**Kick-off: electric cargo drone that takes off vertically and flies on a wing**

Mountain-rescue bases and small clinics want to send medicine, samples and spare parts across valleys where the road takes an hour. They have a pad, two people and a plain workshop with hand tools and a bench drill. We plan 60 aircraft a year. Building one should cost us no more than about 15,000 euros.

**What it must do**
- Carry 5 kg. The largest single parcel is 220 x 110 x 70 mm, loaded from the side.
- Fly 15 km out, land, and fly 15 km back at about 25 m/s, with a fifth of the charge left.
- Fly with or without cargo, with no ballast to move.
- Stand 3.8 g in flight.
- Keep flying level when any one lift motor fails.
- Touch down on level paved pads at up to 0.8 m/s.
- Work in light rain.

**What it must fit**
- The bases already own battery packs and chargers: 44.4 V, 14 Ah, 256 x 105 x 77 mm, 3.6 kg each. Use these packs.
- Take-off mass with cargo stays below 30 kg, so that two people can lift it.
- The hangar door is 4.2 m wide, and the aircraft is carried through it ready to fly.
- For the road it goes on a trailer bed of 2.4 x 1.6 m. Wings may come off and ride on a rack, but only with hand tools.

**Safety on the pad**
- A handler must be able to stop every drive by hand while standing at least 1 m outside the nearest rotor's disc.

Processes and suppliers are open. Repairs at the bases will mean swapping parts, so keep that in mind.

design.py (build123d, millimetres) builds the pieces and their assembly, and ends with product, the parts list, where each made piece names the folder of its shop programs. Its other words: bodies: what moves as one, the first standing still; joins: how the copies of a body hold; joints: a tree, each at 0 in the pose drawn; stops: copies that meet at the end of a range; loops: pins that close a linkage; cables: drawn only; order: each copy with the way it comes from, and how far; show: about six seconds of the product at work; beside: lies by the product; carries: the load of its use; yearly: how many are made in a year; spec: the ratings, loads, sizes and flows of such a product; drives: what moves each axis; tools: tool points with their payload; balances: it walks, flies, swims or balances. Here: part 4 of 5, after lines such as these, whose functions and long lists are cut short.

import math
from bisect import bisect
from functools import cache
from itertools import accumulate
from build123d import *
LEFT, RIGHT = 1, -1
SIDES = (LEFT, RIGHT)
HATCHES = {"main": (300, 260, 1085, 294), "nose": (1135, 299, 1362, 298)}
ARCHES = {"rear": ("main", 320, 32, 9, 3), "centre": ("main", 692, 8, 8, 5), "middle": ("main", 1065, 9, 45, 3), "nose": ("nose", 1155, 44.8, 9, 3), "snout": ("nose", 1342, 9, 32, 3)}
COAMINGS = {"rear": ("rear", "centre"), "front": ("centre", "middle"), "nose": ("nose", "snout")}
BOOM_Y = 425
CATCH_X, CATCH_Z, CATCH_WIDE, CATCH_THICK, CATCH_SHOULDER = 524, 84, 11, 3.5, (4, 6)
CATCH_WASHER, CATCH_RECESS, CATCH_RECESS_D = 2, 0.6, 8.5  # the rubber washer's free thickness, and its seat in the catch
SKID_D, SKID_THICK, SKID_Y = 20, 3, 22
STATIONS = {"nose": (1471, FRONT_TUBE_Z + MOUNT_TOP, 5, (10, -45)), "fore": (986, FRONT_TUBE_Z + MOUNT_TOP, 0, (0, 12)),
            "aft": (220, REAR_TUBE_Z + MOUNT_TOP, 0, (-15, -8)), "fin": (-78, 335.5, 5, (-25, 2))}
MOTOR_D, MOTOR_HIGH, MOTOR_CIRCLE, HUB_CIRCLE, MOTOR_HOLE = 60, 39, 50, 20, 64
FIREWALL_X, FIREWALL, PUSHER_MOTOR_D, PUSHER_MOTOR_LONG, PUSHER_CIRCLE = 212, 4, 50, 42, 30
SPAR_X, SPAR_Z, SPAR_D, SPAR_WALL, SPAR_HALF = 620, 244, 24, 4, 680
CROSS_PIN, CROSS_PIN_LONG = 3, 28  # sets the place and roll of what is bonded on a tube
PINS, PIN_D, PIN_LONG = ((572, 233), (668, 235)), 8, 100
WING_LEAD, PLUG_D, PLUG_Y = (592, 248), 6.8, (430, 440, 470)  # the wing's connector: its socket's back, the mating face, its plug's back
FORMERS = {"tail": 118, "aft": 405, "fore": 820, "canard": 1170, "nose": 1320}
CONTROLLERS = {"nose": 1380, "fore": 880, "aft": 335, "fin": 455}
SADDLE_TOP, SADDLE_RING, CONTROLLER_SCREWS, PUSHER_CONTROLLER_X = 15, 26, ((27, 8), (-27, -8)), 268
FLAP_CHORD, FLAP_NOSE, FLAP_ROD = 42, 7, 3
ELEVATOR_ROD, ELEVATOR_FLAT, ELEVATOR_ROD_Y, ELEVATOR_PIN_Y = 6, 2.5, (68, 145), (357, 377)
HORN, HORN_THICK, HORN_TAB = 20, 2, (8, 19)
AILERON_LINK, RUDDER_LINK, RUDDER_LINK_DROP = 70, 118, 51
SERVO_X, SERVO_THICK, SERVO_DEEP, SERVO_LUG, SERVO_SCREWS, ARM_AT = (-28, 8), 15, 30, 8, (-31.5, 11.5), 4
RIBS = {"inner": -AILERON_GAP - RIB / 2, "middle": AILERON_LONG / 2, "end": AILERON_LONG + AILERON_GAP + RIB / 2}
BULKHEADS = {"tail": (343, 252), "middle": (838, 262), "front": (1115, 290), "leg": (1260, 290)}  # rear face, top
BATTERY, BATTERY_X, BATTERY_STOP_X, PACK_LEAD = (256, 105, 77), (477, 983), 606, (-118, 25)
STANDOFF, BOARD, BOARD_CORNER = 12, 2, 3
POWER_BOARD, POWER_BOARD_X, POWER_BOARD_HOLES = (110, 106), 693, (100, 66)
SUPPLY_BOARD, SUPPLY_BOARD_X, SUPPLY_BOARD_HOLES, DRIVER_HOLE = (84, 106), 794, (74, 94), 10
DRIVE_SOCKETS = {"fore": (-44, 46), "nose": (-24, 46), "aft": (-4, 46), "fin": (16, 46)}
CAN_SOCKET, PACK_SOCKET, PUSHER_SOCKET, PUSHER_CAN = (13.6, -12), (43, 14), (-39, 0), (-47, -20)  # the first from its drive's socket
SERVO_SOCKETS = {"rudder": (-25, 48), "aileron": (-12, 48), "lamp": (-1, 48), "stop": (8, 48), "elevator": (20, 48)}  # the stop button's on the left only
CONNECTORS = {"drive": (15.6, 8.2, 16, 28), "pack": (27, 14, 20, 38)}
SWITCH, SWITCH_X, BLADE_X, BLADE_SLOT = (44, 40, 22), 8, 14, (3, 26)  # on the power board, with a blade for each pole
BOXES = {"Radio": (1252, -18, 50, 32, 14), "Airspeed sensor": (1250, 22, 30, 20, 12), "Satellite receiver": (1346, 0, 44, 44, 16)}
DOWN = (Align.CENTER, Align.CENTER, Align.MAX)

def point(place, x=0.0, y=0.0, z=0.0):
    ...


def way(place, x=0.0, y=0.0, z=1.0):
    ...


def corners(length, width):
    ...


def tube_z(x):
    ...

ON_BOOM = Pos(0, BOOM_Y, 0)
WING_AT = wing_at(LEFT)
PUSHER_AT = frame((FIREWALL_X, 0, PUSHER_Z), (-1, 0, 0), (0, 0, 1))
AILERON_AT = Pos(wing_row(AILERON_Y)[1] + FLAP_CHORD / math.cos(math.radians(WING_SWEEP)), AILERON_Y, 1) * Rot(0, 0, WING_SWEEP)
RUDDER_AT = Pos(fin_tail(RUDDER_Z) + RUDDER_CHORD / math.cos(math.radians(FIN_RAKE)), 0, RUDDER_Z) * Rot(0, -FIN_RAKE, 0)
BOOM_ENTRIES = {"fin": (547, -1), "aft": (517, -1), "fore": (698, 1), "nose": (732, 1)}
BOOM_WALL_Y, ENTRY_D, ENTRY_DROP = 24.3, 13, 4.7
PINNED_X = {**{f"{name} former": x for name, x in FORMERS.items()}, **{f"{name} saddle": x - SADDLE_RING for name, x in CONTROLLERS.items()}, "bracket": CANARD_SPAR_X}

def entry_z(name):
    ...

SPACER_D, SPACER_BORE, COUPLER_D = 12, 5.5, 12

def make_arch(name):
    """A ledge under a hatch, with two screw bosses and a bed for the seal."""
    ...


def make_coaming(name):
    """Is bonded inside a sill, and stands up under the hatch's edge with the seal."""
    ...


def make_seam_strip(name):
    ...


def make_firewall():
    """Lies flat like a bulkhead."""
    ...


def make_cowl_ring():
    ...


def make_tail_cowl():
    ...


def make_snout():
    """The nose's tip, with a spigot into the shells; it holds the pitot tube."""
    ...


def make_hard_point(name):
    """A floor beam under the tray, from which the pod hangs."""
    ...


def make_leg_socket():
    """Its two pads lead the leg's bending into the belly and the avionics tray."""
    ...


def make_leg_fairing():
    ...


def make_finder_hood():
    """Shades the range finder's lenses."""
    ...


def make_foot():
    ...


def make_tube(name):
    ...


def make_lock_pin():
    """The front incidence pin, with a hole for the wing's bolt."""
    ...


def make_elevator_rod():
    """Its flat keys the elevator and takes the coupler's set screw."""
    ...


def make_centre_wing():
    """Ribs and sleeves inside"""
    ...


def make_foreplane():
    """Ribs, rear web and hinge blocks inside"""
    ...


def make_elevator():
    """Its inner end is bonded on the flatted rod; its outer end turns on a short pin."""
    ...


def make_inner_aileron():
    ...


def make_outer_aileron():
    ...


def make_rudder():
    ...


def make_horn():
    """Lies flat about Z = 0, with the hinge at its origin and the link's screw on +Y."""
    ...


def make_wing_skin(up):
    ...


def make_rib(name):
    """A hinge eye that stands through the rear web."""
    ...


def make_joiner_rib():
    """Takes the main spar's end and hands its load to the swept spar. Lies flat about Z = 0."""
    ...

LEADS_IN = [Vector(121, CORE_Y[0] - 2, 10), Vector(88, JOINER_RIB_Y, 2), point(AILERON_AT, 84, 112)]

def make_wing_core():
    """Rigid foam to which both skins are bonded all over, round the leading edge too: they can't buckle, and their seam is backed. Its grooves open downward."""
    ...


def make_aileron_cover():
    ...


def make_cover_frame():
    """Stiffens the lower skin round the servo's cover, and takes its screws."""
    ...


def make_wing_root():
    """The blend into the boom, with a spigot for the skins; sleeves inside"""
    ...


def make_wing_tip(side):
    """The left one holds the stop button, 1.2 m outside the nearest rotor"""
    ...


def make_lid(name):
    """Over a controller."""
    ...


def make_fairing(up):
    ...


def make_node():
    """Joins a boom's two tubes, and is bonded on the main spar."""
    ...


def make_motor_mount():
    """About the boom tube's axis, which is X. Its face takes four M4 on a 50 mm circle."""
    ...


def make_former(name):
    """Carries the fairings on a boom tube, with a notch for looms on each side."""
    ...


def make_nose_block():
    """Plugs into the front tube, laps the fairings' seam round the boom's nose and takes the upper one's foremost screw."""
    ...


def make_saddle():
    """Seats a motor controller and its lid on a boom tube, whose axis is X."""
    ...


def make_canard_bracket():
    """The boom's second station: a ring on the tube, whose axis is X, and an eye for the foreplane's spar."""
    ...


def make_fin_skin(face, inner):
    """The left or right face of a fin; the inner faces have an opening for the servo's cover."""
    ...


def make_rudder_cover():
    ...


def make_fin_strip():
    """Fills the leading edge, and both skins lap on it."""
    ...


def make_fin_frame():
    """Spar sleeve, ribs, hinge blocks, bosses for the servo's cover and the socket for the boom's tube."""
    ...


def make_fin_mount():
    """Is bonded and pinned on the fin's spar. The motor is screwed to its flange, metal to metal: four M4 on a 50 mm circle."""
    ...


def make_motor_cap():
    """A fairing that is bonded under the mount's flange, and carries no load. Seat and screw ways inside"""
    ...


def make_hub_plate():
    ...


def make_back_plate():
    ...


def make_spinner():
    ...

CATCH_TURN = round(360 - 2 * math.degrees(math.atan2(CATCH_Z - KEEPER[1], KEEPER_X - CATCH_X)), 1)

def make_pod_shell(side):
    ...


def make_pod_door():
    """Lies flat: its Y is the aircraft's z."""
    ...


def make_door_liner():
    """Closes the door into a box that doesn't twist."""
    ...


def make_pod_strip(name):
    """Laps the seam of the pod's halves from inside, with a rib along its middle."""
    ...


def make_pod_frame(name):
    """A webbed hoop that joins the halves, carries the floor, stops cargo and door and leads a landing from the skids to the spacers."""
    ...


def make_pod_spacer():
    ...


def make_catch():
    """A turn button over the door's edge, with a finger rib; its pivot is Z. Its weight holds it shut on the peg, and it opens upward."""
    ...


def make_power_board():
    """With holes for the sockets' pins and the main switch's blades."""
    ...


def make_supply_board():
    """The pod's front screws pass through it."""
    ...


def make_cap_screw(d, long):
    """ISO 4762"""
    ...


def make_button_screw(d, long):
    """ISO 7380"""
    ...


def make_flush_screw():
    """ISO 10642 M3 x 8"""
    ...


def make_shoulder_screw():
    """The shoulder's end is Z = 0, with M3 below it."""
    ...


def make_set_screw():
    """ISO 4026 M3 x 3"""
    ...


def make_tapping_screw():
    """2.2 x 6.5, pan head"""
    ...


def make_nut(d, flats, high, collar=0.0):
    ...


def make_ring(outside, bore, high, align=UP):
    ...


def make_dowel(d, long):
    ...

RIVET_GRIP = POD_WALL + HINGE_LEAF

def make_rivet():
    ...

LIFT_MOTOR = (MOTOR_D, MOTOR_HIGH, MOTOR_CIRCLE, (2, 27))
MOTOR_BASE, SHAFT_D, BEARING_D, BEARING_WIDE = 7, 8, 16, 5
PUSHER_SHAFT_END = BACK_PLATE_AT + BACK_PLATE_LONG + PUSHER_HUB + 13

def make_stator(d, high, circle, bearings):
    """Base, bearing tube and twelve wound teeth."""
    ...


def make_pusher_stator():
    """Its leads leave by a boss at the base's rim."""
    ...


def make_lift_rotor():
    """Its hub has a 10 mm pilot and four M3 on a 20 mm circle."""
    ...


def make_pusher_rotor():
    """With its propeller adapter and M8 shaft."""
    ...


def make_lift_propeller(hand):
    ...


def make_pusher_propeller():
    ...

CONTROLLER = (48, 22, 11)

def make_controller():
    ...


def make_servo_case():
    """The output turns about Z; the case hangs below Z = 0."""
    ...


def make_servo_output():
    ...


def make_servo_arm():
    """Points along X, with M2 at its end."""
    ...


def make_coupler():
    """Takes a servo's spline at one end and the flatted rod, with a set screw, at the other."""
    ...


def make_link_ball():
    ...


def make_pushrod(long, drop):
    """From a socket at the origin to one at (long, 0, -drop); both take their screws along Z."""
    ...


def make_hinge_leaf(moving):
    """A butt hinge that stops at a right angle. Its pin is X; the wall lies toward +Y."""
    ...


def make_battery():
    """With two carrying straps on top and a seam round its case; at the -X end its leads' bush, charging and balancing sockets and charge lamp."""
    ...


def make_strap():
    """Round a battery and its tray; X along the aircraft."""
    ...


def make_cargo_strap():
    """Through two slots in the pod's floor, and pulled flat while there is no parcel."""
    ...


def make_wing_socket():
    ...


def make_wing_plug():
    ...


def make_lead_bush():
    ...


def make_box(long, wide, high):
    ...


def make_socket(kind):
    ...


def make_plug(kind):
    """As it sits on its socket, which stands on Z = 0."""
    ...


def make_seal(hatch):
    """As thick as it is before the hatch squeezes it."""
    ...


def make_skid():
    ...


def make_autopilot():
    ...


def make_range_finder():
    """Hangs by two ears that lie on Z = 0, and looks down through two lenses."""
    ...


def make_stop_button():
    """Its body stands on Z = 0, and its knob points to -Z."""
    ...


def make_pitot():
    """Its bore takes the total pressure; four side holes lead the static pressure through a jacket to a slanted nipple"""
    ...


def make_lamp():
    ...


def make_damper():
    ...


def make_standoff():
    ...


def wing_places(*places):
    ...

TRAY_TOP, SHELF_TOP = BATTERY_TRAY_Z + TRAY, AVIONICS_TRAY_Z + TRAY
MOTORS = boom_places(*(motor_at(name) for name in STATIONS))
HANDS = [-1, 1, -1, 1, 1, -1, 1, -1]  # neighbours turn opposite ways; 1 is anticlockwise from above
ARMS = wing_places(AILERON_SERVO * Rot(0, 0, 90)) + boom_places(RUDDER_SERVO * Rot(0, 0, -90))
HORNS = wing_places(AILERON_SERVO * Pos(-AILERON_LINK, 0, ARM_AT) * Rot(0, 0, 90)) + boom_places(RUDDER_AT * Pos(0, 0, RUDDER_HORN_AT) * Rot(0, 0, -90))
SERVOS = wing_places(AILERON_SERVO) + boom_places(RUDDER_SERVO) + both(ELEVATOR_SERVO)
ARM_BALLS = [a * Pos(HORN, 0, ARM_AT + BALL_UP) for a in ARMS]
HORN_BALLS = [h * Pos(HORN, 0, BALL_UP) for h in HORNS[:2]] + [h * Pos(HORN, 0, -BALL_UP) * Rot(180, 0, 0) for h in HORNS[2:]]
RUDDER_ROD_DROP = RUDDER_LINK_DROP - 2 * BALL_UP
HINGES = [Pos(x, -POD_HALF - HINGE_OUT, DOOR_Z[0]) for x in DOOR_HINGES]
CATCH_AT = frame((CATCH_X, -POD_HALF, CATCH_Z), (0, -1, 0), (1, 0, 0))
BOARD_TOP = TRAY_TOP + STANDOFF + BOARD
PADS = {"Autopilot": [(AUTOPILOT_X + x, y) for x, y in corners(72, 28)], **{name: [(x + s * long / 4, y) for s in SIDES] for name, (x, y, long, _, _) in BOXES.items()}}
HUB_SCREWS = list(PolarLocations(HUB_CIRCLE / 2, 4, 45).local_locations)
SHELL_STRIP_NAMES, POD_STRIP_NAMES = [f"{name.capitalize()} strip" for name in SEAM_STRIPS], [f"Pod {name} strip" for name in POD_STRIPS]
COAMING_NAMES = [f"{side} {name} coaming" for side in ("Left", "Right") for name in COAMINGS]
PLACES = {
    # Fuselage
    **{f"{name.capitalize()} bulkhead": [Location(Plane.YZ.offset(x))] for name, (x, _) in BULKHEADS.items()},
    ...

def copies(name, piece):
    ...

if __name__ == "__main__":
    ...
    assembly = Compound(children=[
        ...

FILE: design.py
        *copies("Firewall", make_firewall()),  # Firewall
        *copies("Motor mount", make_motor_mount()),  # Motor mount
        *copies("Back plate", make_back_plate()),  # Back plate
        *copies("Pod spacer", make_pod_spacer()),  # Pod spacer
        *copies("Hub plate", make_hub_plate()),  # Hub plate
        *copies("Horn", make_horn()),  # Horn
        *copies("Node", make_node()),  # Node
        *copies("Joiner rib", make_joiner_rib()),  # Joiner rib
        *copies("Cowl ring", make_cowl_ring()),  # Cowl ring
        *copies("Leg socket", make_leg_socket()),  # Leg socket
        *copies("Saddle", make_saddle()),  # Saddle
        *copies("Canard bracket", make_canard_bracket()),  # Canard bracket
        *copies("Fin frame", make_fin_frame()),  # Fin frame
        *copies("Tail cowl", make_tail_cowl()),  # Tail cowl
        *copies("Snout", make_snout()),  # Snout
        *copies("Leg fairing", make_leg_fairing()),  # Leg fairing
        *copies("Spinner", make_spinner()),  # Spinner
        *copies("Rudder", make_rudder()),  # Rudder
        *copies("Catch", make_catch()),  # Catch
        *copies("Rear hard point", make_hard_point("rear")),  # Rear hard point
        *copies("Rear pod frame", make_pod_frame("rear")),  # Rear pod frame
        *copies("Front hard point", make_hard_point("front")),  # Front hard point
        *copies("Front pod frame", make_pod_frame("front")),  # Front pod frame
        *copies("Foot", make_foot()),  # Foot
        *copies("Main spar", make_tube("main spar")),  # Main spar
        *copies("Canard spar", make_tube("canard spar")),  # Canard spar
        *copies("Rear tube", make_tube("rear tube")),  # Rear tube
        *copies("Left front tube", make_tube("left front tube")),  # Left front tube
        *copies("Right front tube", make_tube("right front tube")),  # Right front tube
        *copies("Inner wing spar", make_tube("inner wing spar")),  # Inner wing spar
        *copies("Outer wing spar", make_tube("outer wing spar")),  # Outer wing spar
        *copies("Fin spar", make_tube("fin spar")),  # Fin spar
        *copies("Leg tube", make_tube("leg tube")),  # Leg tube
        *copies("Aileron rod", make_tube("aileron rod")),  # Aileron rod
        *copies("Elevator rod", make_elevator_rod()),  # Elevator rod
        *copies("Rudder wire", make_tube("rudder wire")),  # Rudder wire
        *copies("Left centre wing", make_centre_wing(LEFT)),  # Left centre wing
        *copies("Right centre wing", make_centre_wing(RIGHT)),  # Right centre wing
        *copies("Left foreplane", make_foreplane(LEFT)),  # Left foreplane
        *copies("Right foreplane", make_foreplane(RIGHT)),  # Right foreplane
        *copies("Left wing root", make_wing_root(LEFT)),  # Left wing root
        *copies("Right wing root", make_wing_root(RIGHT)),  # Right wing root
        *copies("Left wing tip", make_wing_tip(LEFT)),  # Left wing tip
        *copies("Right wing tip", make_wing_tip(RIGHT)),  # Right wing tip
        *copies("Left motor cap", make_motor_cap(LEFT)),  # Left motor cap
        *copies("Right motor cap", make_motor_cap(RIGHT)),  # Right motor cap
        *copies("Left upper wing skin", make_wing_skin(LEFT, 1)),  # Left upper wing skin
        *copies("Right upper wing skin", make_wing_skin(RIGHT, 1)),  # Right upper wing skin
        *copies("Left upper fairing", make_fairing(LEFT, 1)),  # Left upper fairing
        *copies("Right upper fairing", make_fairing(RIGHT, 1)),  # Right upper fairing
        *copies("Left lower wing skin", make_wing_skin(LEFT, -1)),  # Left lower wing skin
        *copies("Right lower wing skin", make_wing_skin(RIGHT, -1)),  # Right lower wing skin
        *copies("Left lower fairing", make_fairing(LEFT, -1)),  # Left lower fairing
        *copies("Right lower fairing", make_fairing(RIGHT, -1)),  # Right lower fairing
        *copies("Left outer fin skin", make_fin_skin(LEFT, False)),  # Left outer fin skin
        *copies("Right outer fin skin", make_fin_skin(RIGHT, False)),  # Right outer fin skin
        *copies("Left inner fin skin", make_fin_skin(RIGHT, True)),  # Left inner fin skin
        *copies("Right inner fin skin", make_fin_skin(LEFT, True)),  # Right inner fin skin
        *copies("Left pod shell", make_pod_shell(LEFT)),  # Left pod shell
        *copies("Right pod shell", make_pod_shell(RIGHT)),  # Right pod shell
        *copies("Pod door", make_pod_door()),  # Pod door
        *copies("Inner rib", make_rib("inner")),  # Inner rib
        *copies("Middle rib", make_rib("middle")),  # Middle rib
        *copies("End rib", make_rib("end")),  # End rib
        *copies("Tail former", make_former("tail")),  # Tail former
        *copies("Aft former", make_former("aft")),  # Aft former
        *copies("Fore former", make_former("fore")),  # Fore former
        *copies("Canard former", make_former("canard")),  # Canard former
        *copies("Nose former", make_former("nose")),  # Nose former
        *copies("Inner aileron", make_inner_aileron()),  # Inner aileron
        *copies("Outer aileron", make_outer_aileron()),  # Outer aileron
        *copies("Elevator", make_elevator()),  # Elevator
        *copies("Power board", make_power_board()),  # Power board
        *copies("Supply board", make_supply_board()),  # Supply board
        *copies("Finder hood", make_finder_hood()),  # Finder hood
        *copies("Centre arch", make_arch("centre")),  # Centre arch
        *copies("Nose lid", make_lid("nose")),  # Nose lid
        *copies("Fore lid", make_lid("fore")),  # Fore lid
        *copies("Aft lid", make_lid("aft")),  # Aft lid
        *copies("Fin lid", make_lid("fin")),  # Fin lid
        *copies("Left aileron cover", make_aileron_cover(LEFT)),  # Left aileron cover
        *copies("Right aileron cover", make_aileron_cover(RIGHT)),  # Right aileron cover
        *copies("Left rudder cover", make_rudder_cover(LEFT)),  # Left rudder cover
        *copies("Right rudder cover", make_rudder_cover(RIGHT)),  # Right rudder cover
        *copies("Left cover frame", make_cover_frame(LEFT)),  # Left cover frame
        *copies("Right cover frame", make_cover_frame(RIGHT)),  # Right cover frame
        *copies("Left wing core", make_wing_core(LEFT)),  # Left wing core
        *copies("Right wing core", make_wing_core(RIGHT)),  # Right wing core
        *copies("Left fin mount", make_fin_mount(LEFT)),  # Left fin mount
        *copies("Right fin mount", make_fin_mount(RIGHT)),  # Right fin mount
        *copies("Left rear coaming", make_coaming(LEFT, "rear")),  # Left rear coaming
        *copies("Left front coaming", make_coaming(LEFT, "front")),  # Left front coaming
        *copies("Left nose coaming", make_coaming(LEFT, "nose")),  # Left nose coaming
        *copies("Right rear coaming", make_coaming(RIGHT, "rear")),  # Right rear coaming
        *copies("Right front coaming", make_coaming(RIGHT, "front")),  # Right front coaming
        *copies("Right nose coaming", make_coaming(RIGHT, "nose")),  # Right nose coaming
        *copies("Tail keel strip", make_seam_strip("tail keel")),  # Tail keel strip
        *copies("Rear keel strip", make_seam_strip("rear keel")),  # Rear keel strip
        *copies("Middle keel strip", make_seam_strip("middle keel")),  # Middle keel strip
        *copies("Front keel strip", make_seam_strip("front keel")),  # Front keel strip
        *copies("Leg keel strip", make_seam_strip("leg keel")),  # Leg keel strip
        *copies("Nose keel strip", make_seam_strip("nose keel")),  # Nose keel strip
        *copies("Tail deck strip", make_seam_strip("tail deck")),  # Tail deck strip
        *copies("Nose deck strip", make_seam_strip("nose deck")),  # Nose deck strip
        *copies("Pod tail strip", make_pod_strip("tail")),  # Pod tail strip
        *copies("Pod belly strip", make_pod_strip("belly")),  # Pod belly strip
        *copies("Pod roof strip", make_pod_strip("roof")),  # Pod roof strip
        *copies("Pod nose strip", make_pod_strip("nose")),  # Pod nose strip
        *copies("Fin strip", make_fin_strip()),  # Fin strip
        *copies("Nose block", make_nose_block()),  # Nose block
        *copies("Lock pin", make_lock_pin()),  # Lock pin
        *copies("Door liner", make_door_liner()),  # Door liner
        *copies("Cover screw", make_button_screw(3, 6)),  # Cover screw
        *copies("Insert", make_ring(4, 3, 4, DOWN)),  # Insert
        *copies("Board screw", make_button_screw(3, 5)),  # Board screw
        *copies("Tray screw", make_button_screw(3, 8)),  # Tray screw
        *copies("Standoff", make_standoff()),  # Standoff
        *copies("Battery", make_battery()),  # Battery
        *copies("Spare battery", make_battery()),  # Spare battery
        *copies("Battery strap", make_strap()),  # Battery strap
        *copies("Main switch", make_box(*SWITCH)),  # Main switch
        *copies("Radio", make_box(*BOXES["Radio"][2:])),  # Radio
        *copies("Airspeed sensor", make_box(*BOXES["Airspeed sensor"][2:])),  # Airspeed sensor
        *copies("Satellite receiver", make_box(*BOXES["Satellite receiver"][2:])),  # Satellite receiver
        *copies("Autopilot", make_autopilot()),  # Autopilot
        *copies("Damper", make_damper()),  # Damper
        *copies("Range finder", make_range_finder()),  # Range finder
        *copies("Pitot tube", make_pitot()),  # Pitot tube
        *copies("Stop button", make_stop_button()),  # Stop button
        *copies("Controller", make_controller()),  # Controller
        *copies("Controller screw", make_tapping_screw()),  # Controller screw
        *copies("Incidence pin", make_dowel(PIN_D, PIN_LONG)),  # Incidence pin
        *copies("Mount pin", make_dowel(4, 32)),  # Mount pin
        *copies("Fin pin", make_dowel(4, 32)),  # Fin pin
        *copies("Lift stator", make_stator(*LIFT_MOTOR)),  # Lift stator
        *copies("Lift rotor", make_lift_rotor()),  # Lift rotor
        *copies("Lift bearing", make_ring(BEARING_D, SHAFT_D, BEARING_WIDE)),  # Lift bearing
        *copies("Motor screw", make_cap_screw(4, 8)),  # Motor screw
        *copies("Anticlockwise propeller", make_lift_propeller(1)),  # Anticlockwise propeller
        *copies("Clockwise propeller", make_lift_propeller(-1)),  # Clockwise propeller
        *copies("Hub screw", make_button_screw(3, 16)),  # Hub screw
        *copies("Pusher stator", make_pusher_stator()),  # Pusher stator
        *copies("Pusher rotor", make_pusher_rotor()),  # Pusher rotor
        *copies("Pusher bearing", make_ring(BEARING_D, SHAFT_D, BEARING_WIDE)),  # Pusher bearing
        *copies("Firewall screw", make_cap_screw(4, 10)),  # Firewall screw
        *copies("Pusher propeller", make_pusher_propeller()),  # Pusher propeller
        *copies("Propeller washer", make_ring(16, 8.4, 1.6)),  # Propeller washer
        *copies("Propeller nut", make_nut(8, 13, 6.8, 2.4)),  # Propeller nut
        *copies("Spinner screw", make_button_screw(3, 6)),  # Spinner screw
        *copies("Wing bolt", make_button_screw(4, 40)),  # Wing bolt
        *copies("Wing nut", make_nut(4, 7, 3.2, 1.8)),  # Wing nut
        *copies("Red lamp", make_lamp()),  # Red lamp
        *copies("Green lamp", make_lamp()),  # Green lamp
        *copies("Coupler", make_coupler()),  # Coupler
        *copies("Set screw", make_set_screw()),  # Set screw
        *copies("Servo", make_servo_case()),  # Servo
        *copies("Servo output", make_servo_output()),  # Servo output
        *copies("Servo screw", make_tapping_screw()),  # Servo screw
        *copies("Lug bolt", make_cap_screw(2, 8)),  # Lug bolt
        *copies("Lug nut", make_nut(2, 4, 1.6)),  # Lug nut
        *copies("Servo arm", make_servo_arm()),  # Servo arm
        *copies("Arm screw", make_button_screw(2.5, 6)),  # Arm screw
        *copies("Aileron link ball", make_link_ball()),  # Aileron link ball
        *copies("Rudder link ball", make_link_ball()),  # Rudder link ball
        *copies("Link screw", make_cap_screw(2, 8)),  # Link screw
        *copies("Aileron pushrod", make_pushrod(AILERON_LINK, 0)),  # Aileron pushrod
        *copies("Rudder pushrod", make_pushrod(RUDDER_LINK, RUDDER_ROD_DROP)),  # Rudder pushrod
        *copies("Pod screw", make_cap_screw(5, 35)),  # Pod screw
        *copies("Pod insert", make_ring(6, 5, 8, DOWN)),  # Pod insert
        *copies("Fixed leaf", make_hinge_leaf(False)),  # Fixed leaf
        *copies("Door leaf", make_hinge_leaf(True)),  # Door leaf
        *copies("Rivet", make_rivet()),  # Rivet
        *copies("Catch washer", make_ring(7, CATCH_SHOULDER[0] + 0.2, CATCH_WASHER)),  # Catch washer
        *copies("Catch screw", make_shoulder_screw()),  # Catch screw
        *copies("Flush screw", make_flush_screw()),  # Flush screw
        *copies("Cargo strap", make_cargo_strap()),  # Cargo strap
        *copies("Wing socket", make_wing_socket()),  # Wing socket
        *copies("Wing plug", make_wing_plug()),  # Wing plug
        *copies("Lead bush", make_lead_bush()),  # Lead bush
        *copies("Main seal", make_seal("main")),  # Main seal
        *copies("Nose seal", make_seal("nose")),  # Nose seal
        *copies("Skid", make_skid()),  # Skid
        *copies("Leg screw", make_button_screw(3, 10)),  # Leg screw
        *copies("Leg insert", make_ring(4, 3, 4, DOWN)),  # Leg insert
        *copies("Tube pin", make_dowel(CROSS_PIN, CROSS_PIN_LONG)),  # Tube pin
        *copies("Head pin", make_dowel(CROSS_PIN, CROSS_PIN_LONG)),  # Head pin
        *copies("Elevator pin", make_dowel(FLAP_ROD, ELEVATOR_PIN_Y[1] - ELEVATOR_PIN_Y[0])),  # Elevator pin
        *copies("Drive socket", make_socket("drive")),  # Drive socket
        *copies("Pusher socket", make_socket("drive")),  # Pusher socket
        *copies("Drive plug", make_plug("drive")),  # Drive plug
        *copies("Pack socket", make_socket("pack")),  # Pack socket
        *copies("Pack plug", make_plug("pack")),  # Pack plug
        *copies("Spare plug", make_plug("pack")),  # Spare plug
    ])


# ---------------------------------------------------------------- The product

def made(material, finish, *names):
    return {name: {"folder": name.lower().replace(" ", "_"), "material": material, "finish": finish} for name in names}


def bought(name, finish, grams, material="ABS", **more):
    return {"bought": name, "finish": finish, "material": material, "grams": grams, **more}


def thread(d, pitch, a, b, male=False):
    return {"male": male, "d": d, "pitch": pitch, "from": list(a), "to": list(b)}


def every(name, *which):
    """The names of a piece's copies, all or those counted from 0."""
    return [f"{name}-{k + 1}" for k in which or range(len(PLACES[name]))]


def one(name, k=0):
    return f"{name}-{k + 1}"


def of_side(name, k):
    """The copies of a piece on the left (0) or right (1)."""
    count = len(PLACES[name]) // 2
    return every(name, *range(k * count, (k + 1) * count))


def xyz(v):
    return [round(c, 4) for c in Vector(v)]


WHITE, NYLON, BLACK = "white paint", "light grey plastic", "black paint"
LIFT_UNIT = "brushless outrunner motor 60 x 39, 200 rpm/V, 52 V 1500 W, rated 1.5 Nm, with two 688 ball bearings"
PUSHER_UNIT = "brushless outrunner motor 50 x 42, 190 rpm/V, 52 V 1600 W, with two 688 ball bearings"
SERVO_UNIT = "digital servo 36 x 15 x 30, steel gears 300:1, 8.4 V 2.4 Nm"
PACK = "lithium polymer battery pack 12S 44.4 V 14 Ah, with protection board, fuse and thermistor"
PACK_PLUG = "keyed anti-spark plug, 2 poles 8 mm, 180 A"
HINGE_UNIT = "butt hinge 16 x 19 with 90 degree stop"
LINKS = {"Aileron": f"pushrod {AILERON_LINK} mm with two ball links", "Rudder": "pushrod 126 mm with two cranked ball links"}


def base_threads(circle):
    return [thread(4, 0.7, (x, y, 0), (x, y, MOTOR_BASE)) for x, y in corners(circle / 2 ** 0.5, circle / 2 ** 0.5)]


PIECES = {
    **made("PC", WHITE, "Left shell", "Right shell", "Main hatch", "Nose hatch", "Left upper wing skin", "Right upper wing skin", "Left upper fairing",
           "Right upper fairing", "Left lower wing skin", "Right lower wing skin", "Left lower fairing", "Right lower fairing", "Left outer fin skin",
           "Right outer fin skin", "Left inner fin skin", "Right inner fin skin", "Left pod shell", "Right pod shell", "Pod door"),
    **made("PA12", NYLON, "Rear arch", "Middle arch", "Nose arch", "Snout arch", "Cowl ring", "Leg socket", "Saddle", "Canard bracket", "Fin frame",
           "Rear hard point", "Rear pod frame", "Front hard point", "Front pod frame", "Tail former", "Aft former", "Fore former", "Canard former",
           "Nose former", "Centre arch", "Left cover frame", "Right cover frame", "Fin strip", "Nose block", "Door liner", *SHELL_STRIP_NAMES, *POD_STRIP_NAMES, *COAMING_NAMES),
    **made("foam", "light grey plastic", "Left wing core", "Right wing core"),
    **made("plywood", "plywood", "Tail bulkhead", "Middle bulkhead", "Front bulkhead", "Leg bulkhead", "Side plate", "Battery tray", "Battery stop",
           "Avionics tray", "Rear web", "Pod floor", "Inner rib", "Middle rib", "End rib"),
    **made("aluminium 6061-T6", "aluminium", "Firewall", "Left fin mount", "Right fin mount", "Motor mount", "Back plate", "Pod spacer"),
    **made("aluminium 6061-T6", "black paint", "Hub plate", "Horn"),
    **made("aluminium 7075-T6", "aluminium", "Node", "Joiner rib", "Main spar", "Canard spar", "Rear tube", "Left front tube", "Right front tube",
           "Inner wing spar", "Outer wing spar", "Fin spar", "Leg tube", "Lock pin"),
    **made("PA12", WHITE, "Tail cowl", "Snout", "Leg fairing", "Spinner", "Rudder", "Left centre wing", "Right centre wing", "Left foreplane",
           "Right foreplane", "Left wing root", "Right wing root", "Left wing tip", "Right wing tip", "Left motor cap", "Right motor cap", "Inner aileron",
           "Outer aileron", "Elevator", "Nose lid", "Fore lid", "Aft lid", "Fin lid", "Left aileron cover", "Right aileron cover", "Left rudder cover",
           "Right rudder cover"),
    **made("PA12", BLACK, "Catch", "Finder hood"),
    **made("rubber EPDM", "black rubber", "Foot"),
    **made("stainless steel 304", "stainless steel", "Aileron rod", "Elevator rod", "Rudder wire"),
    **made("FR4", "green plastic", "Power board", "Supply board"),
    # Screws in the weather are stainless. Screws in covers and hatches have a nylon patch, as liquid thread locker crazes polycarbonate; motor and hub screws are set with it
    **{name: {"bought": size, "material": "stainless steel 304", "finish": "blackened steel"} for name, size in {
        "Cover screw": "ISO7380 M3x6", "Leg screw": "ISO7380 M3x10", "Hub screw": "ISO7380 M3x16", "Spinner screw": "ISO7380 M3x6", "Wing bolt": "ISO7380 M4x40",
        "Motor screw": "ISO4762 M4x8", "Link screw": "ISO4762 M2x8"}.items()},
    "Flush screw": {"bought": "ISO10642 M3x8", "material": "stainless steel 304", "finish": "stainless steel"},
    **{name: {"bought": size} for name, size in {
        "Board screw": "ISO7380 M3x5", "Tray screw": "ISO7380 M3x8", "Arm screw": "ISO7380 M2.5x6", "Wing nut": "ISO10511 M4",
        "Firewall screw": "ISO4762 M4x10", "Pod screw": "ISO4762 M5x35", "Skid": f"FOOT {SKID_D}x{SKID_THICK}", "Elevator pin": "ISO2338 3x20",
        "Tube pin": f"ISO2338 {CROSS_PIN}x{CROSS_PIN_LONG}", "Head pin": f"ISO2338 {CROSS_PIN}x{CROSS_PIN_LONG}",
        "Controller screw": "TAPPING 2.2x6.5", "Servo screw": "TAPPING 2.2x6.5", "Set screw": "ISO4026 M3x3", "Insert": "INSERT M3x4", "Leg insert": "INSERT M3x4", "Pod insert": "INSERT M5x8",
        "Incidence pin": f"ISO2338 {PIN_D}x{PIN_LONG}", "Mount pin": "ISO2338 4x32", "Fin pin": "ISO2338 4x32", "Propeller washer": "ISO7089 M8", "Propeller nut": "ISO7040 M8",
        "Rivet": f"RIVET 2x{RIVET_GRIP:g}", "Lug bolt": "ISO4762 M2x8", "Lug nut": "ISO4032 M2"}.items()},
    "Lift stator": bought(LIFT_UNIT, "dark grey paint", 195, "aluminium 6061-T6", threads=base_threads(MOTOR_CIRCLE)),
    "Lift rotor": bought(LIFT_UNIT, "aluminium", 137, "aluminium 6061-T6",
                         threads=[thread(3, 0.5, point(p, z=MOTOR_HIGH), point(p, z=MOTOR_HIGH - 6.4)) for p in HUB_SCREWS]),
    "Lift bearing": bought(LIFT_UNIT, "steel", 4, "bearing steel 100Cr6"),
    "Pusher stator": bought(PUSHER_UNIT, "dark grey paint", 190, "aluminium 6061-T6", threads=base_threads(PUSHER_CIRCLE)),
    "Pusher rotor": bought(PUSHER_UNIT, "aluminium", 150, "aluminium 6061-T6", threads=[thread(8, 1.25, (0, 0, PUSHER_SHAFT_END), (0, 0, PUSHER_SHAFT_END - 14), True)]),
    "Pusher bearing": bought(PUSHER_UNIT, "steel", 4, "bearing steel 100Cr6"),
    "Anticlockwise propeller": bought("carbon propeller 18 x 6.1 CCW", "black plastic", 36, "PA6-GF30"),
    "Clockwise propeller": bought("carbon propeller 18 x 6.1 CW", "black plastic", 36, "PA6-GF30"),
    "Pusher propeller": bought("carbon propeller 16 x 12 pusher", "black plastic", 52, "PA6-GF30"),
    "Controller": bought("brushless motor controller 52 V 45 A, potted, with heat sink, active braking and blade parking", "black paint", 38, "aluminium 6061-T6"),
    "Servo": bought(SERVO_UNIT, "black paint", 36, "aluminium 6061-T6"),
    "Servo output": bought(SERVO_UNIT, "steel", 4, "steel C45", threads=[thread(2.5, 0.45, (0, 0, ARM_AT - 0.3), (0, 0, -4))]),
    "Servo arm": bought("servo arm 20 mm, 25 teeth", "black paint", 2, "aluminium 6061-T6", threads=[thread(2, 0.4, (HORN, 0, ARM_AT + 1), (HORN, 0, ARM_AT - 1))]),
    "Coupler": bought("servo shaft coupler, 25 teeth to 6 mm", "aluminium", 3, "aluminium 6061-T6", threads=[thread(3, 0.5, (COUPLER_D / 2, 0, 11), (ELEVATOR_FLAT, 0, 11))]),
    **{f"{name} pushrod": bought(unit, "dark grey plastic", 5, "stainless steel 304") for name, unit in LINKS.items()},
    **{f"{name} link ball": bought(unit, "steel", 0.6, "stainless steel 304") for name, unit in LINKS.items()},
    "Battery": bought(PACK, "black plastic", 3600), "Spare battery": bought(PACK, "black plastic", 3600, prop=True),
    "Battery strap": bought("hook-and-loop strap 25 mm", "black fabric", 8, "fabric"),
    "Cargo strap": bought("hook-and-loop strap 25 mm", "black fabric", 8, "fabric"),
    "Wing socket": bought("keyed circular socket, 7 contacts 5 A", "black paint", 2, "brass"), "Wing plug": bought("keyed circular plug, 7 contacts 5 A", "black paint", 3, "brass"),
    "Lead bush": bought("rubber cable bush 16 x 12", "black rubber", 1, "rubber"),
    "Main switch": bought("latching solid-state contactor module 60 V 400 A with precharge, for board mounting", "black plastic", 90),
    "Drive socket": bought("keyed socket XT60, 60 A", "yellow plastic", 3.5, "PA6"), "Pusher socket": bought("keyed angled socket XT60, 60 A", "yellow plastic", 4, "PA6"),
    "Drive plug": bought("keyed plug XT60, 60 A", "yellow plastic", 4, "PA6"), "Pack socket": bought("keyed anti-spark socket, 2 poles 8 mm, 180 A", "black plastic", 16, "PA6"),
    "Pack plug": bought(PACK_PLUG, "black plastic", 18, "PA6"), "Spare plug": bought(PACK_PLUG, "black plastic", 18, "PA6", prop=True),
    **{f"{hatch.capitalize()} seal": bought("self-adhesive closed-cell foam tape 8 x 2", "black rubber", grams, "foam") for hatch, grams in zip(HATCHES, (4, 1.5))},
    "Radio": bought("telemetry and command radio 900 MHz with inner antenna, 5 V 3 W", "blue paint", 40),
    "Airspeed sensor": bought("airspeed sensor 5 V 0.1 W", "black plastic", 10),
    "Satellite receiver": bought("GNSS receiver with compass, 5 V 0.5 W", "black plastic", 40),
    "Autopilot": bought("autopilot with three inertial units and barometer, 5 V 3 W", "orange plastic", 75),
    "Range finder": bought("laser range finder 5 V 0.7 W", "black plastic", 35),
    "Catch washer": bought(f"rubber friction washer 4.2 x 7 x {CATCH_WASHER}", "black rubber", 0.05, "rubber"),
    "Catch screw": bought("shoulder screw 4 x 6, M3", "blackened steel", 1.5, "stainless steel 304", threads=[thread(3, 0.5, (0, 0, 0), (0, 0, -4), True)]),
    "Damper": bought("self-adhesive damping pad 12 x 4", "black rubber", 0.5, "rubber"),
    "Pitot tube": bought("pitot-static tube 5 x 80", "black paint", 6, "aluminium 6061-T6"),
    "Stop button": bought("sealed latching stop button 12 mm, normally closed, 24 V 0.1 A", "red plastic", 4),
    "Standoff": bought("hexagon standoff M3 x 12", "aluminium", 0.6, "aluminium 6061-T6", threads=[thread(3, 0.5, (0, 0, 0), (0, 0, STANDOFF))]),
    "Red lamp": bought("position lamp LED red 5 V 0.3 W", "red plastic", 1, "PC"), "Green lamp": bought("position lamp LED green 5 V 0.3 W", "green plastic", 1, "PC"),
    "Fixed leaf": bought(HINGE_UNIT, "dark grey paint", 2, "stainless steel 304"), "Door leaf": bought(HINGE_UNIT, "dark grey paint", 1.5, "stainless steel 304"),
}

BODIES, JOINTS, DRIVES, LOOPS, JOINS = {"airframe": []}, [], [], [], []
SIDE_NAMES = ("left", "right")


def hinge(name, place, carried, on="airframe", **more):
    BODIES[name] = carried
    JOINTS.append({"name": name, "type": "hinge", "on": on, "moves": name, "at": xyz(place.position), "axis": xyz(way(place)), **more})


def join(kind, first, *others):
    JOINS.extend([first, other, kind] for other in others)


def put(names, toward, travel, **more):
    return {"put": [names] if isinstance(names, str) else names, "from": xyz(toward), "travel": travel, **more}


def first(*names):
    return {"put": list(names)}


def axial(name, which, travel=25):
    """Copies that go in along their own axes: a step for each direction."""
    ways = {}
    for k in which:
        ways.setdefault(tuple(xyz(way(PLACES[name][k]))), []).append(one(name, k))
    return [put(names, toward, travel) for toward, names in ways.items()]


def group(name, steps, toward, travel, **more):
    return [{"group": name, "steps": steps}, put("@" + name, toward, travel, **more)]


TOP, BELOW, AHEAD, BEHIND = (0, 0, 1), (0, 0, -1), (1, 0, 0), (-1, 0, 0)
ROTOR_NAMES = [f"{side} {name} rotor" for side in SIDE_NAMES for name in STATIONS]
PROPELLERS = [one("Anticlockwise propeller" if hand > 0 else "Clockwise propeller", HANDS[:k].count(hand)) for k, hand in enumerate(HANDS)]
for k, name in enumerate(ROTOR_NAMES):
    hinge(name, MOTORS[k], [one("Lift rotor", k), PROPELLERS[k], one("Hub plate", k), *every("Hub screw", *range(4 * k, 4 * k + 4))])
    DRIVES.append({"joint": name, "by": [one("Lift stator", k), one("Lift rotor", k)], "rated": 1.5, "peak": 1.6, "speed": 45000})
hinge("pusher", PUSHER_AT, ["Pusher rotor-1", "Back plate-1", "Pusher propeller-1", "Propeller washer-1", "Propeller nut-1", "Spinner-1", *every("Spinner screw")])
DRIVES.append({"joint": "pusher", "by": ["Pusher stator-1", "Pusher rotor-1"], "rated": 1.5, "peak": 2.2, "speed": 42000})
for k, (surface, side) in enumerate((s, side) for s in ("Aileron", "Rudder", "Elevator") for side in SIDE_NAMES):
    name, swing = f"{side} {surface.lower()}", 25 if surface == "Rudder" else 20
    if surface == "Elevator":
        hinge(name, SERVOS[k], [one("Servo output", k), *(one(n, k % 2) for n in ("Coupler", "Set screw", "Elevator rod", "Elevator"))], range=[-swing, swing])
        join("glue", one("Elevator", k % 2), one("Elevator rod", k % 2))
        join("press", one("Coupler", k % 2), one("Servo output", k))  # a snug spline that pulls apart by hand; the elevator keeps it on
    else:
        ball, flaps = f"{surface} link ball", [one(n, k % 2) for n in (("Inner aileron", "Outer aileron") if surface == "Aileron" else (surface,))]
        hinge(name, SERVOS[k], [one("Servo output", k), one("Servo arm", k), one("Arm screw", k), one(ball, k % 2), one("Link screw", k)], range=[-swing, swing])
        hinge(name + " surface", HORNS[k], [*flaps, one("Horn", k), one(ball, k % 2 + 2), one("Link screw", k + 4)])
        hinge(name + " link", ARM_BALLS[k], [one(f"{surface} pushrod", k % 2)], on=name)
        LOOPS.append({"between": [name + " link", name + " surface"], "at": xyz(HORN_BALLS[k].position), "axis": xyz(way(HORNS[k]))})
        join("glue", flaps[0], one("Horn", k), *flaps[1:])
    DRIVES.append({"joint": name, "by": [one("Servo", k), one("Servo output", k)], "rated": 0.8, "peak": 2.4, "speed": 400})
hinge("pod catch", CATCH_AT, ["Catch-1"], range=[0, CATCH_TURN], holds_by=["Catch washer-1", "Catch-1"])
hinge("pod door", HINGES[1] * Rot(0, 90, 0), ["Pod door-1", "Door liner-1", *every("Door leaf"), *every("Rivet", *range(6, 12))], range=[0, 90], after={"pod catch": 180}, holds_by="hand")

# Bonded and pressed joins of the fuselage and the pod
SHELLS, BULKHEAD_NAMES = ["Left shell-1", "Right shell-1"], [f"{name.capitalize()} bulkhead-1" for name in BULKHEADS]
ARCH_NAMES, HARD_POINTS = [f"{name.capitalize()} arch-1" for name in ARCHES], ["Rear hard point-1", "Front hard point-1"]
SHELL_STRIPS, POD_SHELLS = [one(name) for name in SHELL_STRIP_NAMES], ["Left pod shell-1", "Right pod shell-1"]
COAMINGS_OF = [[one(name) for name in COAMING_NAMES if name.startswith(side)] for side in ("Left", "Right")]
join("glue", *SHELLS)
for shell, rails in zip(SHELLS, COAMINGS_OF):
    join("glue", shell, *BULKHEAD_NAMES, *ARCH_NAMES, *SHELL_STRIPS, *rails, "Firewall-1", "Cowl ring-1", "Snout-1", *HARD_POINTS, "Leg socket-1", "Finder hood-1")
    for rail, (arch, _) in zip(rails, COAMINGS.values()):
        join("glue", rail, f"{ARCHES[arch][0].capitalize()} seal-1")
for name, (hatch, *_) in zip(ARCH_NAMES, ARCHES.values()):
    join("glue", name, f"{hatch.capitalize()} seal-1")
for plate in every("Side plate"):
    join("glue", plate, *BULKHEAD_NAMES, *HARD_POINTS, "Main spar-1", "Canard spar-1")
join("glue", "Battery tray-1", *BULKHEAD_NAMES[:3], "Battery stop-1", *HARD_POINTS)
join("glue", "Avionics tray-1", *BULKHEAD_NAMES[2:], "Leg socket-1", *every("Damper"))
for k, unit in enumerate(name for name, pads in PADS.items() for _ in pads):  # they peel off their pads for service
    join("glue", one(unit), one("Damper", k))
BOARD_PARTS = ["Main switch-1", *every("Drive socket"), *every("Pack socket")]
join("solder", "Power board-1", *BOARD_PARTS, "Pusher socket-1")
for plug, socket in zip([*every("Drive plug"), *every("Pack plug")], [*every("Drive socket"), "Pusher socket-1", *every("Pack socket")]):
    join("press", plug, socket)  # pushed on by hand, and held by their sprung contacts
join("rests", "Spare plug-1", "Spare battery-1")
join("glue", "Leg tube-1", "Leg fairing-1", "Foot-3")
for insert in every("Leg insert"):
    join("press", insert, "Leg socket-1")
join("glue", "Pitot tube-1", "Snout-1")
join("glue", "Firewall-1", "Cowl ring-1", "Lead bush-1")
for k, holder in enumerate([*every("Side plate"), "Avionics tray-1", "Controller-9"]):
    join("glue", holder, *every("Lug nut", 2 * k, 2 * k + 1))
# What holds each M3 insert. Inserts are knurled and melted in, not pressed cold
INSERT_HOLDERS = [*(name for name in ARCH_NAMES for _ in SIDES), *["Cowl ring-1"] * 4, *(one(name, s) for s in (0, 1) for name in (*(f"{n.capitalize()} former" for n in FORMERS), "Nose block")),
                  *(name for name in [*every("Saddle"), "Left cover frame-1", "Right cover frame-1", *every("Fin frame")] for _ in range(2)), "Rear pod frame-1"]
for k, holder in enumerate(INSERT_HOLDERS):
    join("press", one("Insert", k), holder)
for k in range(4):
    join("press", one("Pod insert", k), ("Rear", "Front")[k // 2] + " pod frame-1")
for k in range(2):  # the straps are pulled tight and closed by hook and loop
    join("tie", one("Battery strap", k), one("Battery", k), "Battery tray-1")
    join("tie", one("Cargo strap", k), "Pod floor-1")
join("glue", *POD_SHELLS)
join("glue", "Pod floor-1", "Rear pod frame-1", "Front pod frame-1")
join("glue", "Pod door-1", "Door liner-1")
for s, shell in enumerate(POD_SHELLS):
    join("glue", shell, "Rear pod frame-1", "Front pod frame-1", *(one(name) for name in POD_STRIP_NAMES), *of_side("Skid", s))


def motor_parts(k):
    return [one("Lift stator", k), one("Lift rotor", k), *every("Lift bearing", 2 * k, 2 * k + 1)]


def motor_screws(k, travel):
    return axial("Motor screw", range(4 * k, 4 * k + 4), travel)


def held_by(*holders):
    """The numbers of the inserts in these copies; their cover screws have the same."""
    return [k for k, holder in enumerate(INSERT_HOLDERS) if holder in holders]


def inserts(*holders):
    return axial("Insert", held_by(*holders), 8)


def cover_screws(*holders):
    return axial("Cover screw", held_by(*holders), 10)


def flush_screws(*holders):
    return axial("Flush screw", [k - len(PLACES["Cover screw"]) for k in held_by(*holders)], 16)


def lug_steps(unit):
    return [*axial("Lug nut", (2 * unit, 2 * unit + 1), 5), *axial("Lug bolt", (2 * unit, 2 * unit + 1), 9)]


def side_plate_steps(s):
    steps = [first(one("Side plate", s)), put([one("Servo", 4 + s), one("Servo output", 4 + s)], (0, -SIDES[s], 0), 12), *lug_steps(s)]
    return group(f"{SIDE_NAMES[s]} side plate", steps, TOP, 100)


def servo_steps(k, cover, holder):
    """A servo is built onto its cover, and goes in with it."""
    steps = [first(cover), put([one("Servo", k), one("Servo output", k)], way(SERVOS[k]), 40), *axial("Servo screw", (2 * k, 2 * k + 1), 8),
             *axial("Servo arm", (k,), 8), *axial("Arm screw", (k,), 10)]
    return [*group(cover[:-2].lower(), steps, way(PLACES["Insert"][held_by(holder)[0]]), 30), *flush_screws(holder)]


def link_steps(k, surface):
    """A pushrod comes from the side, and is screwed to arm and horn."""
    parts = [one(f"{surface} pushrod", k % 2), *every(f"{surface} link ball", k % 2, k % 2 + 2)]
    return [put(parts, way(ARMS[k], 1, 0, 0), 20), *axial("Link screw", (k, k + 4), 8.5)]


def shell_steps(s):
    """A shell gets its coamings before it goes onto the frame."""
    return group(f"{SIDE_NAMES[s]} shell", [first(SHELLS[s]), put(COAMINGS_OF[s], (0, -SIDES[s], 0), 20)], (0, SIDES[s], 0), 110)


def arch_steps(arch):
    """The centre arch is lowered over the side plates; the others slide in above them."""
    lowered = {"path": [[0, -5.5, 6], [0, 0, 60]]} if arch == "Centre arch-1" else {}
    return group(arch[:-2], [first(arch), *inserts(arch)], (0, -1, 0), 160, **lowered)


def foreplane_steps(s):
    """The elevator's glue lies in the far end of its socket, which the rod reaches after it has passed the bearing."""
    side, out = SIDE_NAMES[s].capitalize(), (0, SIDES[s], 0)
    join("glue", f"{side} centre wing-1", "Main spar-1", SHELLS[s])
    join("glue", f"{side} foreplane-1", "Canard spar-1", SHELLS[s], one("Elevator pin", s))
    shaft = [first(one("Elevator rod", s)), put(one("Coupler", s), (0, -SIDES[s], 0), 15), *axial("Set screw", (s,), 6)]
    steps = [first(f"{side} foreplane-1"), put(one("Elevator", s), BEHIND, 60), put(one("Elevator pin", s), out, 50), *group(f"{side} elevator shaft", shaft, (0, -SIDES[s], 0), 90)]
    return [put(f"{side} centre wing-1", out, 620), *group(f"{side} foreplane", steps, out, 390)]

def fin_steps(s):
    side, lattice, k, motor = SIDE_NAMES[s].capitalize(), one("Fin frame", s), 2 + s, 4 * s + 3
    skins, shell, mount = [f"{side} outer fin skin-1", f"{side} inner fin skin-1"], f"{side} motor cap-1", f"{side} fin mount-1"
    spar, strip = one("Fin spar", s), one("Fin strip", s)
    join("glue", lattice, *skins, spar, one("Rudder wire", s), one("Foot", s), one("Rear tube", s), one("Fin pin", s))
    join("glue", *skins)
    join("glue", strip, *skins)
    join("glue", mount, spar, shell, one("Head pin", s))
    up, axis, inboard = way(PLACES["Fin spar"][s]), way(MOTORS[motor]), (0, -SIDES[s], 0)
    stalk = [first(mount), put(spar, -up, 25), *axial("Head pin", (s,), 30)]
    head = [first(shell), *group(f"{side} fin mount", stalk, up, 320, path=[xyz(axis * 12), xyz(up * 310)]), put(motor_parts(motor), axis, 30), *motor_screws(motor, 35)]
    return [first(lattice), *inserts(lattice), put(one("Rudder", s), way(RUDDER_AT, -1, 0, 0), 30), *axial("Rudder wire", (s,), 230),
            put(one("Horn", k), inboard, 20), put(one("Foot", s), BELOW, 15)], [
            put(skins[0], (0, SIDES[s], 0), 40), put(strip, inboard, 20), put(skins[1], inboard, 40), *servo_steps(k, f"{side} rudder cover-1", lattice), *link_steps(k, "Rudder"),
            *group(f"{side} fin head", head, up, 310)]


def boom_steps(s):
    side, node, out = SIDE_NAMES[s].capitalize(), one("Node", s), (0, SIDES[s], 0)
    front, rear, lower = f"{side} front tube-1", one("Rear tube", s), f"{side} lower fairing-1"
    formers = {name: one(f"{name.capitalize()} former", s) for name in FORMERS}
    on_front = [formers["fore"], one("Saddle", 4 * s + 1), one("Motor mount", 3 * s + 1), formers["canard"], one("Canard bracket", s), formers["nose"], one("Saddle", 4 * s), one("Motor mount", 3 * s)]
    on_rear = [one("Saddle", 4 * s + 3), formers["aft"], one("Saddle", 4 * s + 2), one("Motor mount", 3 * s + 2), formers["tail"]]
    nose, pins = one("Nose block", s), [one("Incidence pin", s), one("Lock pin", s)]
    join("glue", front, node, nose, *on_front)
    join("glue", rear, node, *on_rear)
    join("glue", lower, nose, *formers.values())
    join("glue", node, *pins, one("Wing socket", s), "Main spar-1")
    join("glue", one("Canard bracket", s), "Canard spar-1")
    for k in range(3 * s, 3 * s + 3):
        join("glue", one("Mount pin", k), one("Motor mount", k))
    for pin, x in zip(of_side("Tube pin", s), PINNED_X.values()):
        join("glue", pin, rear if x < SPAR_X else front)
    frame_steps, skin_steps = fin_steps(s)
    steps = [first(node), put(front, AHEAD, 50), put(rear, BEHIND, 50), *(put(n, AHEAD, 720) for n in on_front), *(put(n, BEHIND, 440) for n in on_rear), put(nose, AHEAD, 20),
             *axial("Mount pin", range(3 * s, 3 * s + 3), 36), put(of_side("Tube pin", s), out, 42), *inserts(*formers.values(), nose, *of_side("Saddle", s)), put(one("Wing socket", s), out, 15),
             put(every("Controller", *range(4 * s, 4 * s + 4)), TOP, 20), *axial("Controller screw", range(8 * s, 8 * s + 8), 12)]
    for k in range(4 * s, 4 * s + 3):
        steps += [put(motor_parts(k), way(MOTORS[k]), 20), *motor_screws(k, 20)]
    return steps + [put(lower, BELOW, 50), put(f"{side} upper fairing-1", TOP, 60), *cover_screws(*formers.values(), nose), put(pins, out, 80),
                    put([one(f"{name.capitalize()} lid", s) for name in CONTROLLERS], TOP, 25), *flush_screws(*of_side("Saddle", s)),
                    *group(f"{side} fin frame", frame_steps, BEHIND, 60), put(one("Fin pin", s), out, 45), *skin_steps]


def wing_steps(s):
    side = SIDE_NAMES[s].capitalize()
    place, hinge_at = PLACES[f"{side} wing root"][0], wing_places(AILERON_AT)[s]
    root, tip, inner, outer, web = f"{side} wing root-1", f"{side} wing tip-1", one("Inner wing spar", s), one("Outer wing spar", s), one("Rear web", s)
    ribs, core, joiner = [one(f"{name.capitalize()} rib", s) for name in RIBS], f"{side} wing core-1", one("Joiner rib", s)
    skins, ring, lamp = [f"{side} lower wing skin-1", f"{side} upper wing skin-1"], f"{side} cover frame-1", ("Red lamp-1", "Green lamp-1")[s]
    join("glue", inner, root, outer, joiner)
    join("glue", core, inner, outer, joiner, web, *ribs, *skins)
    join("glue", web, *ribs)
    join("glue", one("Aileron rod", s), ribs[0])  # at one end only, once it is through
    join("glue", *skins)
    join("glue", tip, lamp, *["Stop button-1"] * (s == 0))
    join("glue", ring, skins[0])
    join("glue", root, one("Wing plug", s))  # potted while it is mated, so that it lines up
    for skin in skins:
        join("glue", skin, root, tip, web, joiner, *ribs)
    halves = [first(one("Inner aileron", s)), *axial("Outer aileron", (s,), 15)]
    span, aft, up = way(PLACES["Inner wing spar"][s]), way(hinge_at, -1, 0, 0), way(place)
    lower = [first(ring), *inserts(ring), put(skins[0], -up, 25)]
    return [first(root), put(one("Wing plug", s), (0, -SIDES[s], 0), 35), put(inner, span, 60), put(joiner, span, 570), put(outer, span, 90), put(core, up, 45),
            put(ribs, aft, 25), put(web, aft, 25), *group(f"{side} aileron", halves, aft, 25), *axial("Aileron rod", (s,), 780), put(one("Horn", s), -up, 20),
            *group(f"{side} lower skin", lower, -up, 45), put(tip, up, 20), put(skins[1], up, 40), *axial(lamp[:-2], (0,), 30), *[put("Stop button-1", -up, 15)] * (s == 0),
            *servo_steps(s, f"{side} aileron cover-1", ring), *link_steps(s, "Aileron")]


POD_SIDE = [first("Right pod shell-1"), *group("door", [first("Pod door-1"), put("Door liner-1", (0, 1, 0), 10)], (0, -1, 0), 15),
            *(put([one("Fixed leaf", k), one("Door leaf", k)], (0, -1, 0), 10) for k in range(3)), *axial("Rivet", range(12), 8)]
POD_STEPS = [first("Rear pod frame-1"), put("Pod floor-1", AHEAD, 40), put("Front pod frame-1", AHEAD, 40, path=[[0, 0, -0.2], [40, 0, 0]]), put(every("Pod insert"), TOP, 15), *inserts("Rear pod frame-1"),
             {"put": every("Cargo strap"), "in_place": "threaded"}, *group("pod side", POD_SIDE, (0, -1, 0), 100), put([one(name) for name in POD_STRIP_NAMES], (0, 1, 0), 100),
             put("Left pod shell-1", (0, 1, 0), 100), *axial("Catch", (0,), 10), *axial("Catch washer", (0,), 10), *axial("Catch screw", (0,), 15), put(every("Pod spacer"), TOP, 20), put(every("Skid"), BELOW, 5)]
BOARD_STEPS = [first("Power board-1"), put(BOARD_PARTS, TOP, 10), put("Pusher socket-1", BELOW, 10), put("Drive plug-9", BEHIND, 25)]
PACK_TILT = 21  # the front pack's nose goes in under the deck first
PACK_WAY = Vector(-1, 0, 0).rotate(Axis.Y, PACK_TILT)
ORDER = [
    first("Battery tray-1"), put("Middle bulkhead-1", AHEAD, 300), put("Front bulkhead-1", AHEAD, 20), put("Tail bulkhead-1", BEHIND, 120), put("Avionics tray-1", AHEAD, 20),
    put("Leg bulkhead-1", AHEAD, 130), put(every("Damper"), TOP, 3), put([one(name) for name in BOXES], AHEAD, 150), put("Autopilot-1", TOP, 70),
    *side_plate_steps(0), *side_plate_steps(1), put("Battery stop-1", TOP, 20), put(every("Standoff"), TOP, 100), *axial("Tray screw", range(8), 20),
    put("Range finder-1", TOP, 70), *lug_steps(2), put("Controller-9", TOP, 20), *lug_steps(3), put([*HARD_POINTS, "Leg socket-1"], BELOW, 50), *axial("Leg insert", (0, 1), 8),
    *group("power board", BOARD_STEPS, TOP, 100), put("Supply board-1", TOP, 100), *axial("Board screw", range(8), 15),
    *shell_steps(0), put(SHELL_STRIPS, (0, -1, 0), 110),
    *group("motor bulkhead", [first("Cowl ring-1"), *inserts("Cowl ring-1"), put("Firewall-1", AHEAD, 10), put("Lead bush-1", AHEAD, 10),
                              put(["Pusher stator-1", "Pusher rotor-1", *every("Pusher bearing")], BEHIND, 40, path=[[-1, 0, 0], [0, 0, 6], [-40, 0, 0]]), *axial("Firewall screw", range(4), 15)], (0, -1, 0), 110),
    *(step for arch in ARCH_NAMES for step in arch_steps(arch)),
    *group("snout", [first("Snout-1"), put("Pitot tube-1", BEHIND, 80)], (0, -1, 0), 40), *shell_steps(1), put(["Main seal-1", "Nose seal-1"], TOP, 45), put("Finder hood-1", BELOW, 20),
    put("Main spar-1", (0, 1, 0), 790), put("Canard spar-1", (0, 1, 0), 520), *group("nose leg", [first("Leg tube-1"), put("Leg fairing-1", BELOW, 190), put("Foot-3", BELOW, 15)], BELOW, 50), *axial("Leg screw", (0, 1), 14),
    *(step for s in (0, 1) for step in (*foreplane_steps(s), *group(f"{SIDE_NAMES[s]} boom", boom_steps(s), (0, SIDES[s], 0), 310),
                                        *group(f"{SIDE_NAMES[s]} wing", wing_steps(s), (0, SIDES[s], 0), 250), put(one("Wing bolt", s), TOP, 50), put(one("Wing nut", s), BELOW, 12))),
    put(every("Drive plug", *range(8)), TOP, 40, path=[[0, 0, 45], [60, 0, 0], [0, 0, 70]]), put("Tail cowl-1", BEHIND, 100), *cover_screws("Cowl ring-1"), *group("pod", POD_STEPS, BELOW, 25), put(every("Pod screw"), TOP, 140),
    put("Battery-1", TOP, 130), put("Battery-2", TOP, 130, path=[xyz(PACK_WAY * 118), [0, 0, 90]],
                                    turn={"at": [BATTERY_X[1] + BATTERY[0] / 2, 0, TRAY_TOP + BATTERY[2]], "axis": [0, 1, 0], "angle": PACK_TILT}),
    {"put": every("Battery strap"), "in_place": "tied"}, put(every("Pack plug"), TOP, 100), put(["Main hatch-1", "Nose hatch-1"], TOP, 40), *cover_screws(*ARCH_NAMES),
    *(put(one(name), BEHIND, 50) for name in ("Back plate", "Pusher propeller", "Propeller washer", "Propeller nut", "Spinner")), *axial("Spinner screw", (0, 1), 10),
    *(step for k in range(8) for step in (put(PROPELLERS[k], way(MOTORS[k]), 15), put(one("Hub plate", k), way(MOTORS[k]), 15), *axial("Hub screw", range(4 * k, 4 * k + 4), 20))),
    put("Spare battery-1", (0, -1, 0), 200), put("Spare plug-1", TOP, 20),
]


def lead(d, *corners, finish="black rubber"):
    """A cable along straight runs between corners, which are rounded to three and a half diameters."""
    points = [Vector(c) for c in corners]
    ways = [(b - a).normalized() for a, b in zip(points, points[1:])]
    marks = [(points[0], ways[0])]
    for corner, before, after in zip(points[1:], ways, ways[1:]):
        half = math.radians(before.get_angle(after)) / 2
        reach, inward = 3.5 * d * math.tan(half), (after - before).normalized()
        bend = [(corner - before * reach, before), (corner + inward * 3.5 * d * (1 / math.cos(half) - 1), (before + after).normalized()), (corner + after * reach, after)]
        marks += bend if half > 0.3 else bend[::2] if half > 0.05 else bend[1:2]
    marks.append((points[-1], ways[-1]))
    return {"d": d, "finish": finish, "through": [["airframe", xyz(p), xyz(w)] for p, w in marks]}


def lying(lie, *points):
    """Corners of a loom, at which its section's first axis points along lie."""
    return [(Vector(p), Vector(lie)) for p in points]


def strand(loom, a, b=0.0):
    """The corners of the core that lies at (a, b) in a loom's section."""
    ways = [(q - p).normalized() for (p, _), (q, _) in zip(loom, loom[1:])]
    points = []
    for (p, lie), before, after in zip(loom, ways[:1] + ways, ways + ways[-1:]):
        run = (before + after).normalized()
        u = (lie - run * lie.dot(run)).normalized()
        off = u * a + run.cross(u) * b
        points.append(p + off + (after - before) * off.dot(after - before) / (2 * run.dot(after) * (2 + 2 * run.dot(after))))  # mitred
    return points


def poles(d, loom, apart=0.1):
    return [(d, strand(loom, s * (d + apart) / 2), colour) for s, colour in zip(SIDES, ("red rubber", "black rubber"))]


def phases(d, loom):
    spots = [Vector(0.585 * d, 0).rotate(Axis.Z, 120 * k) for k in range(3)]
    return [(d, strand(loom, p.X, p.Y), "black rubber") for p in spots]


def on_power(spot, high):
    return Vector(POWER_BOARD_X + spot[0], spot[1], BOARD_TOP + high)


def on_supply(spot, high=10):
    return Vector(SUPPLY_BOARD_X + spot[0], spot[1], BOARD_TOP + high)


def rising(start, z):
    return [start, Vector(start.X, start.Y, z)]


def in_boom(*points):
    return [point(ON_BOOM, *p) for p in points]


def along_aileron(*points):
    return [point(WING_AT * AILERON_AT, *p) for p in points]


def controller_end(name, end, side=0):
    """A point on a controller's end, clear of its lid's post, or on its side near that end."""
    x = CONTROLLERS[name]
    return x + end * (CONTROLLER[0] / 2 - 7 * abs(side)), side * CONTROLLER[1] / 2 or end, tube_z(x) + SADDLE_TOP + 6


POLE_D, PHASE_D, PACK_LEAD_D, CAN_D = 4.5, 3.5, 7, 2  # silicone wire of 4, 2.5 and 16 mm2, and a twisted pair
LOOM_Y, UNDER_SPAR_Z, OVER_SPAR_Z, DUCT_Y = -18.5, 229.5, 260, 68
PLUG_TOP = CONNECTORS["drive"][3]


def drive_loom(name, lane, *onward):
    """From a drive's plug through the centre wing, and through its notch into the boom. lane: y and x at which it passes over the main spar and turns outward."""
    start, (x, toward), z = on_power(DRIVE_SOCKETS[name], PLUG_TOP), BOOM_ENTRIES[name], entry_z(name)
    if lane:
        y, turn = lane
        inside = [*lying(AHEAD, start), *lying((1, 0.4, 0), (start.X, start.Y, OVER_SPAR_Z)), *lying((0, 1, 0), (start.X + start.Y - y, y, OVER_SPAR_Z), (SPAR_X - 3, y, OVER_SPAR_Z)),
                  *lying((1, 1, 0), (turn, y, 243)), *lying(AHEAD, (turn - 5, 130, 240))]
    else:
        inside = lying(AHEAD, *rising(start, 245.5), (start.X + 12, 130, 243))
    mouth, stacked = Vector(x - 8 * toward, BOOM_Y - BOOM_WALL_Y - 8, z - 1), Vector(0, 0, toward)
    return [*inside, *lying(stacked + AHEAD, (inside[-1][0] + mouth) / 2), *lying(stacked, mouth, *in_boom((x + toward * (BOOM_WALL_Y + LOOM_Y), LOOM_Y, z), *onward))]


def drive_cores(name, loom):
    """Both poles, and the CAN pair from its own socket."""
    x, y = DRIVE_SOCKETS[name]
    bus = rising(on_power((x + CAN_SOCKET[0], y + CAN_SOCKET[1]), 8), loom[1][0].Z + 4.5)
    return [*poles(POLE_D, loom), (CAN_D, [*bus, *strand(loom, 0, -2.4)[2:]], "grey plastic")]


def under_spar(name, y, x):
    """From a socket of the supply board out through the side plate, aft under the main spar, and out into the centre wing at x."""
    start = on_supply(SERVO_SOCKETS[name])
    return [*rising(start, UNDER_SPAR_Z), (start.X, y, UNDER_SPAR_Z), (x, y, UNDER_SPAR_Z), (x, 100, UNDER_SPAR_Z + 4)]


def wing_leads(name, d, lane, turn, spot, onward):
    """A lead to the socket in the node, and its sequel from the wing's plug along the core's groove. spot: its place in the connector."""
    x, z = WING_LEAD[0] + spot[0], WING_LEAD[1] + spot[1]
    groove = [point(WING_AT, *p) + (spot[0], 0, spot[1]) for p in LEADS_IN[:2]]
    return [(d, [*under_spar(name, lane, turn), (x, 340, z), (x, PLUG_Y[0], z)], "black rubber"), (d, [(x, PLUG_Y[2], z), (x, 494, z), *groove[1:], *onward], "black rubber")]
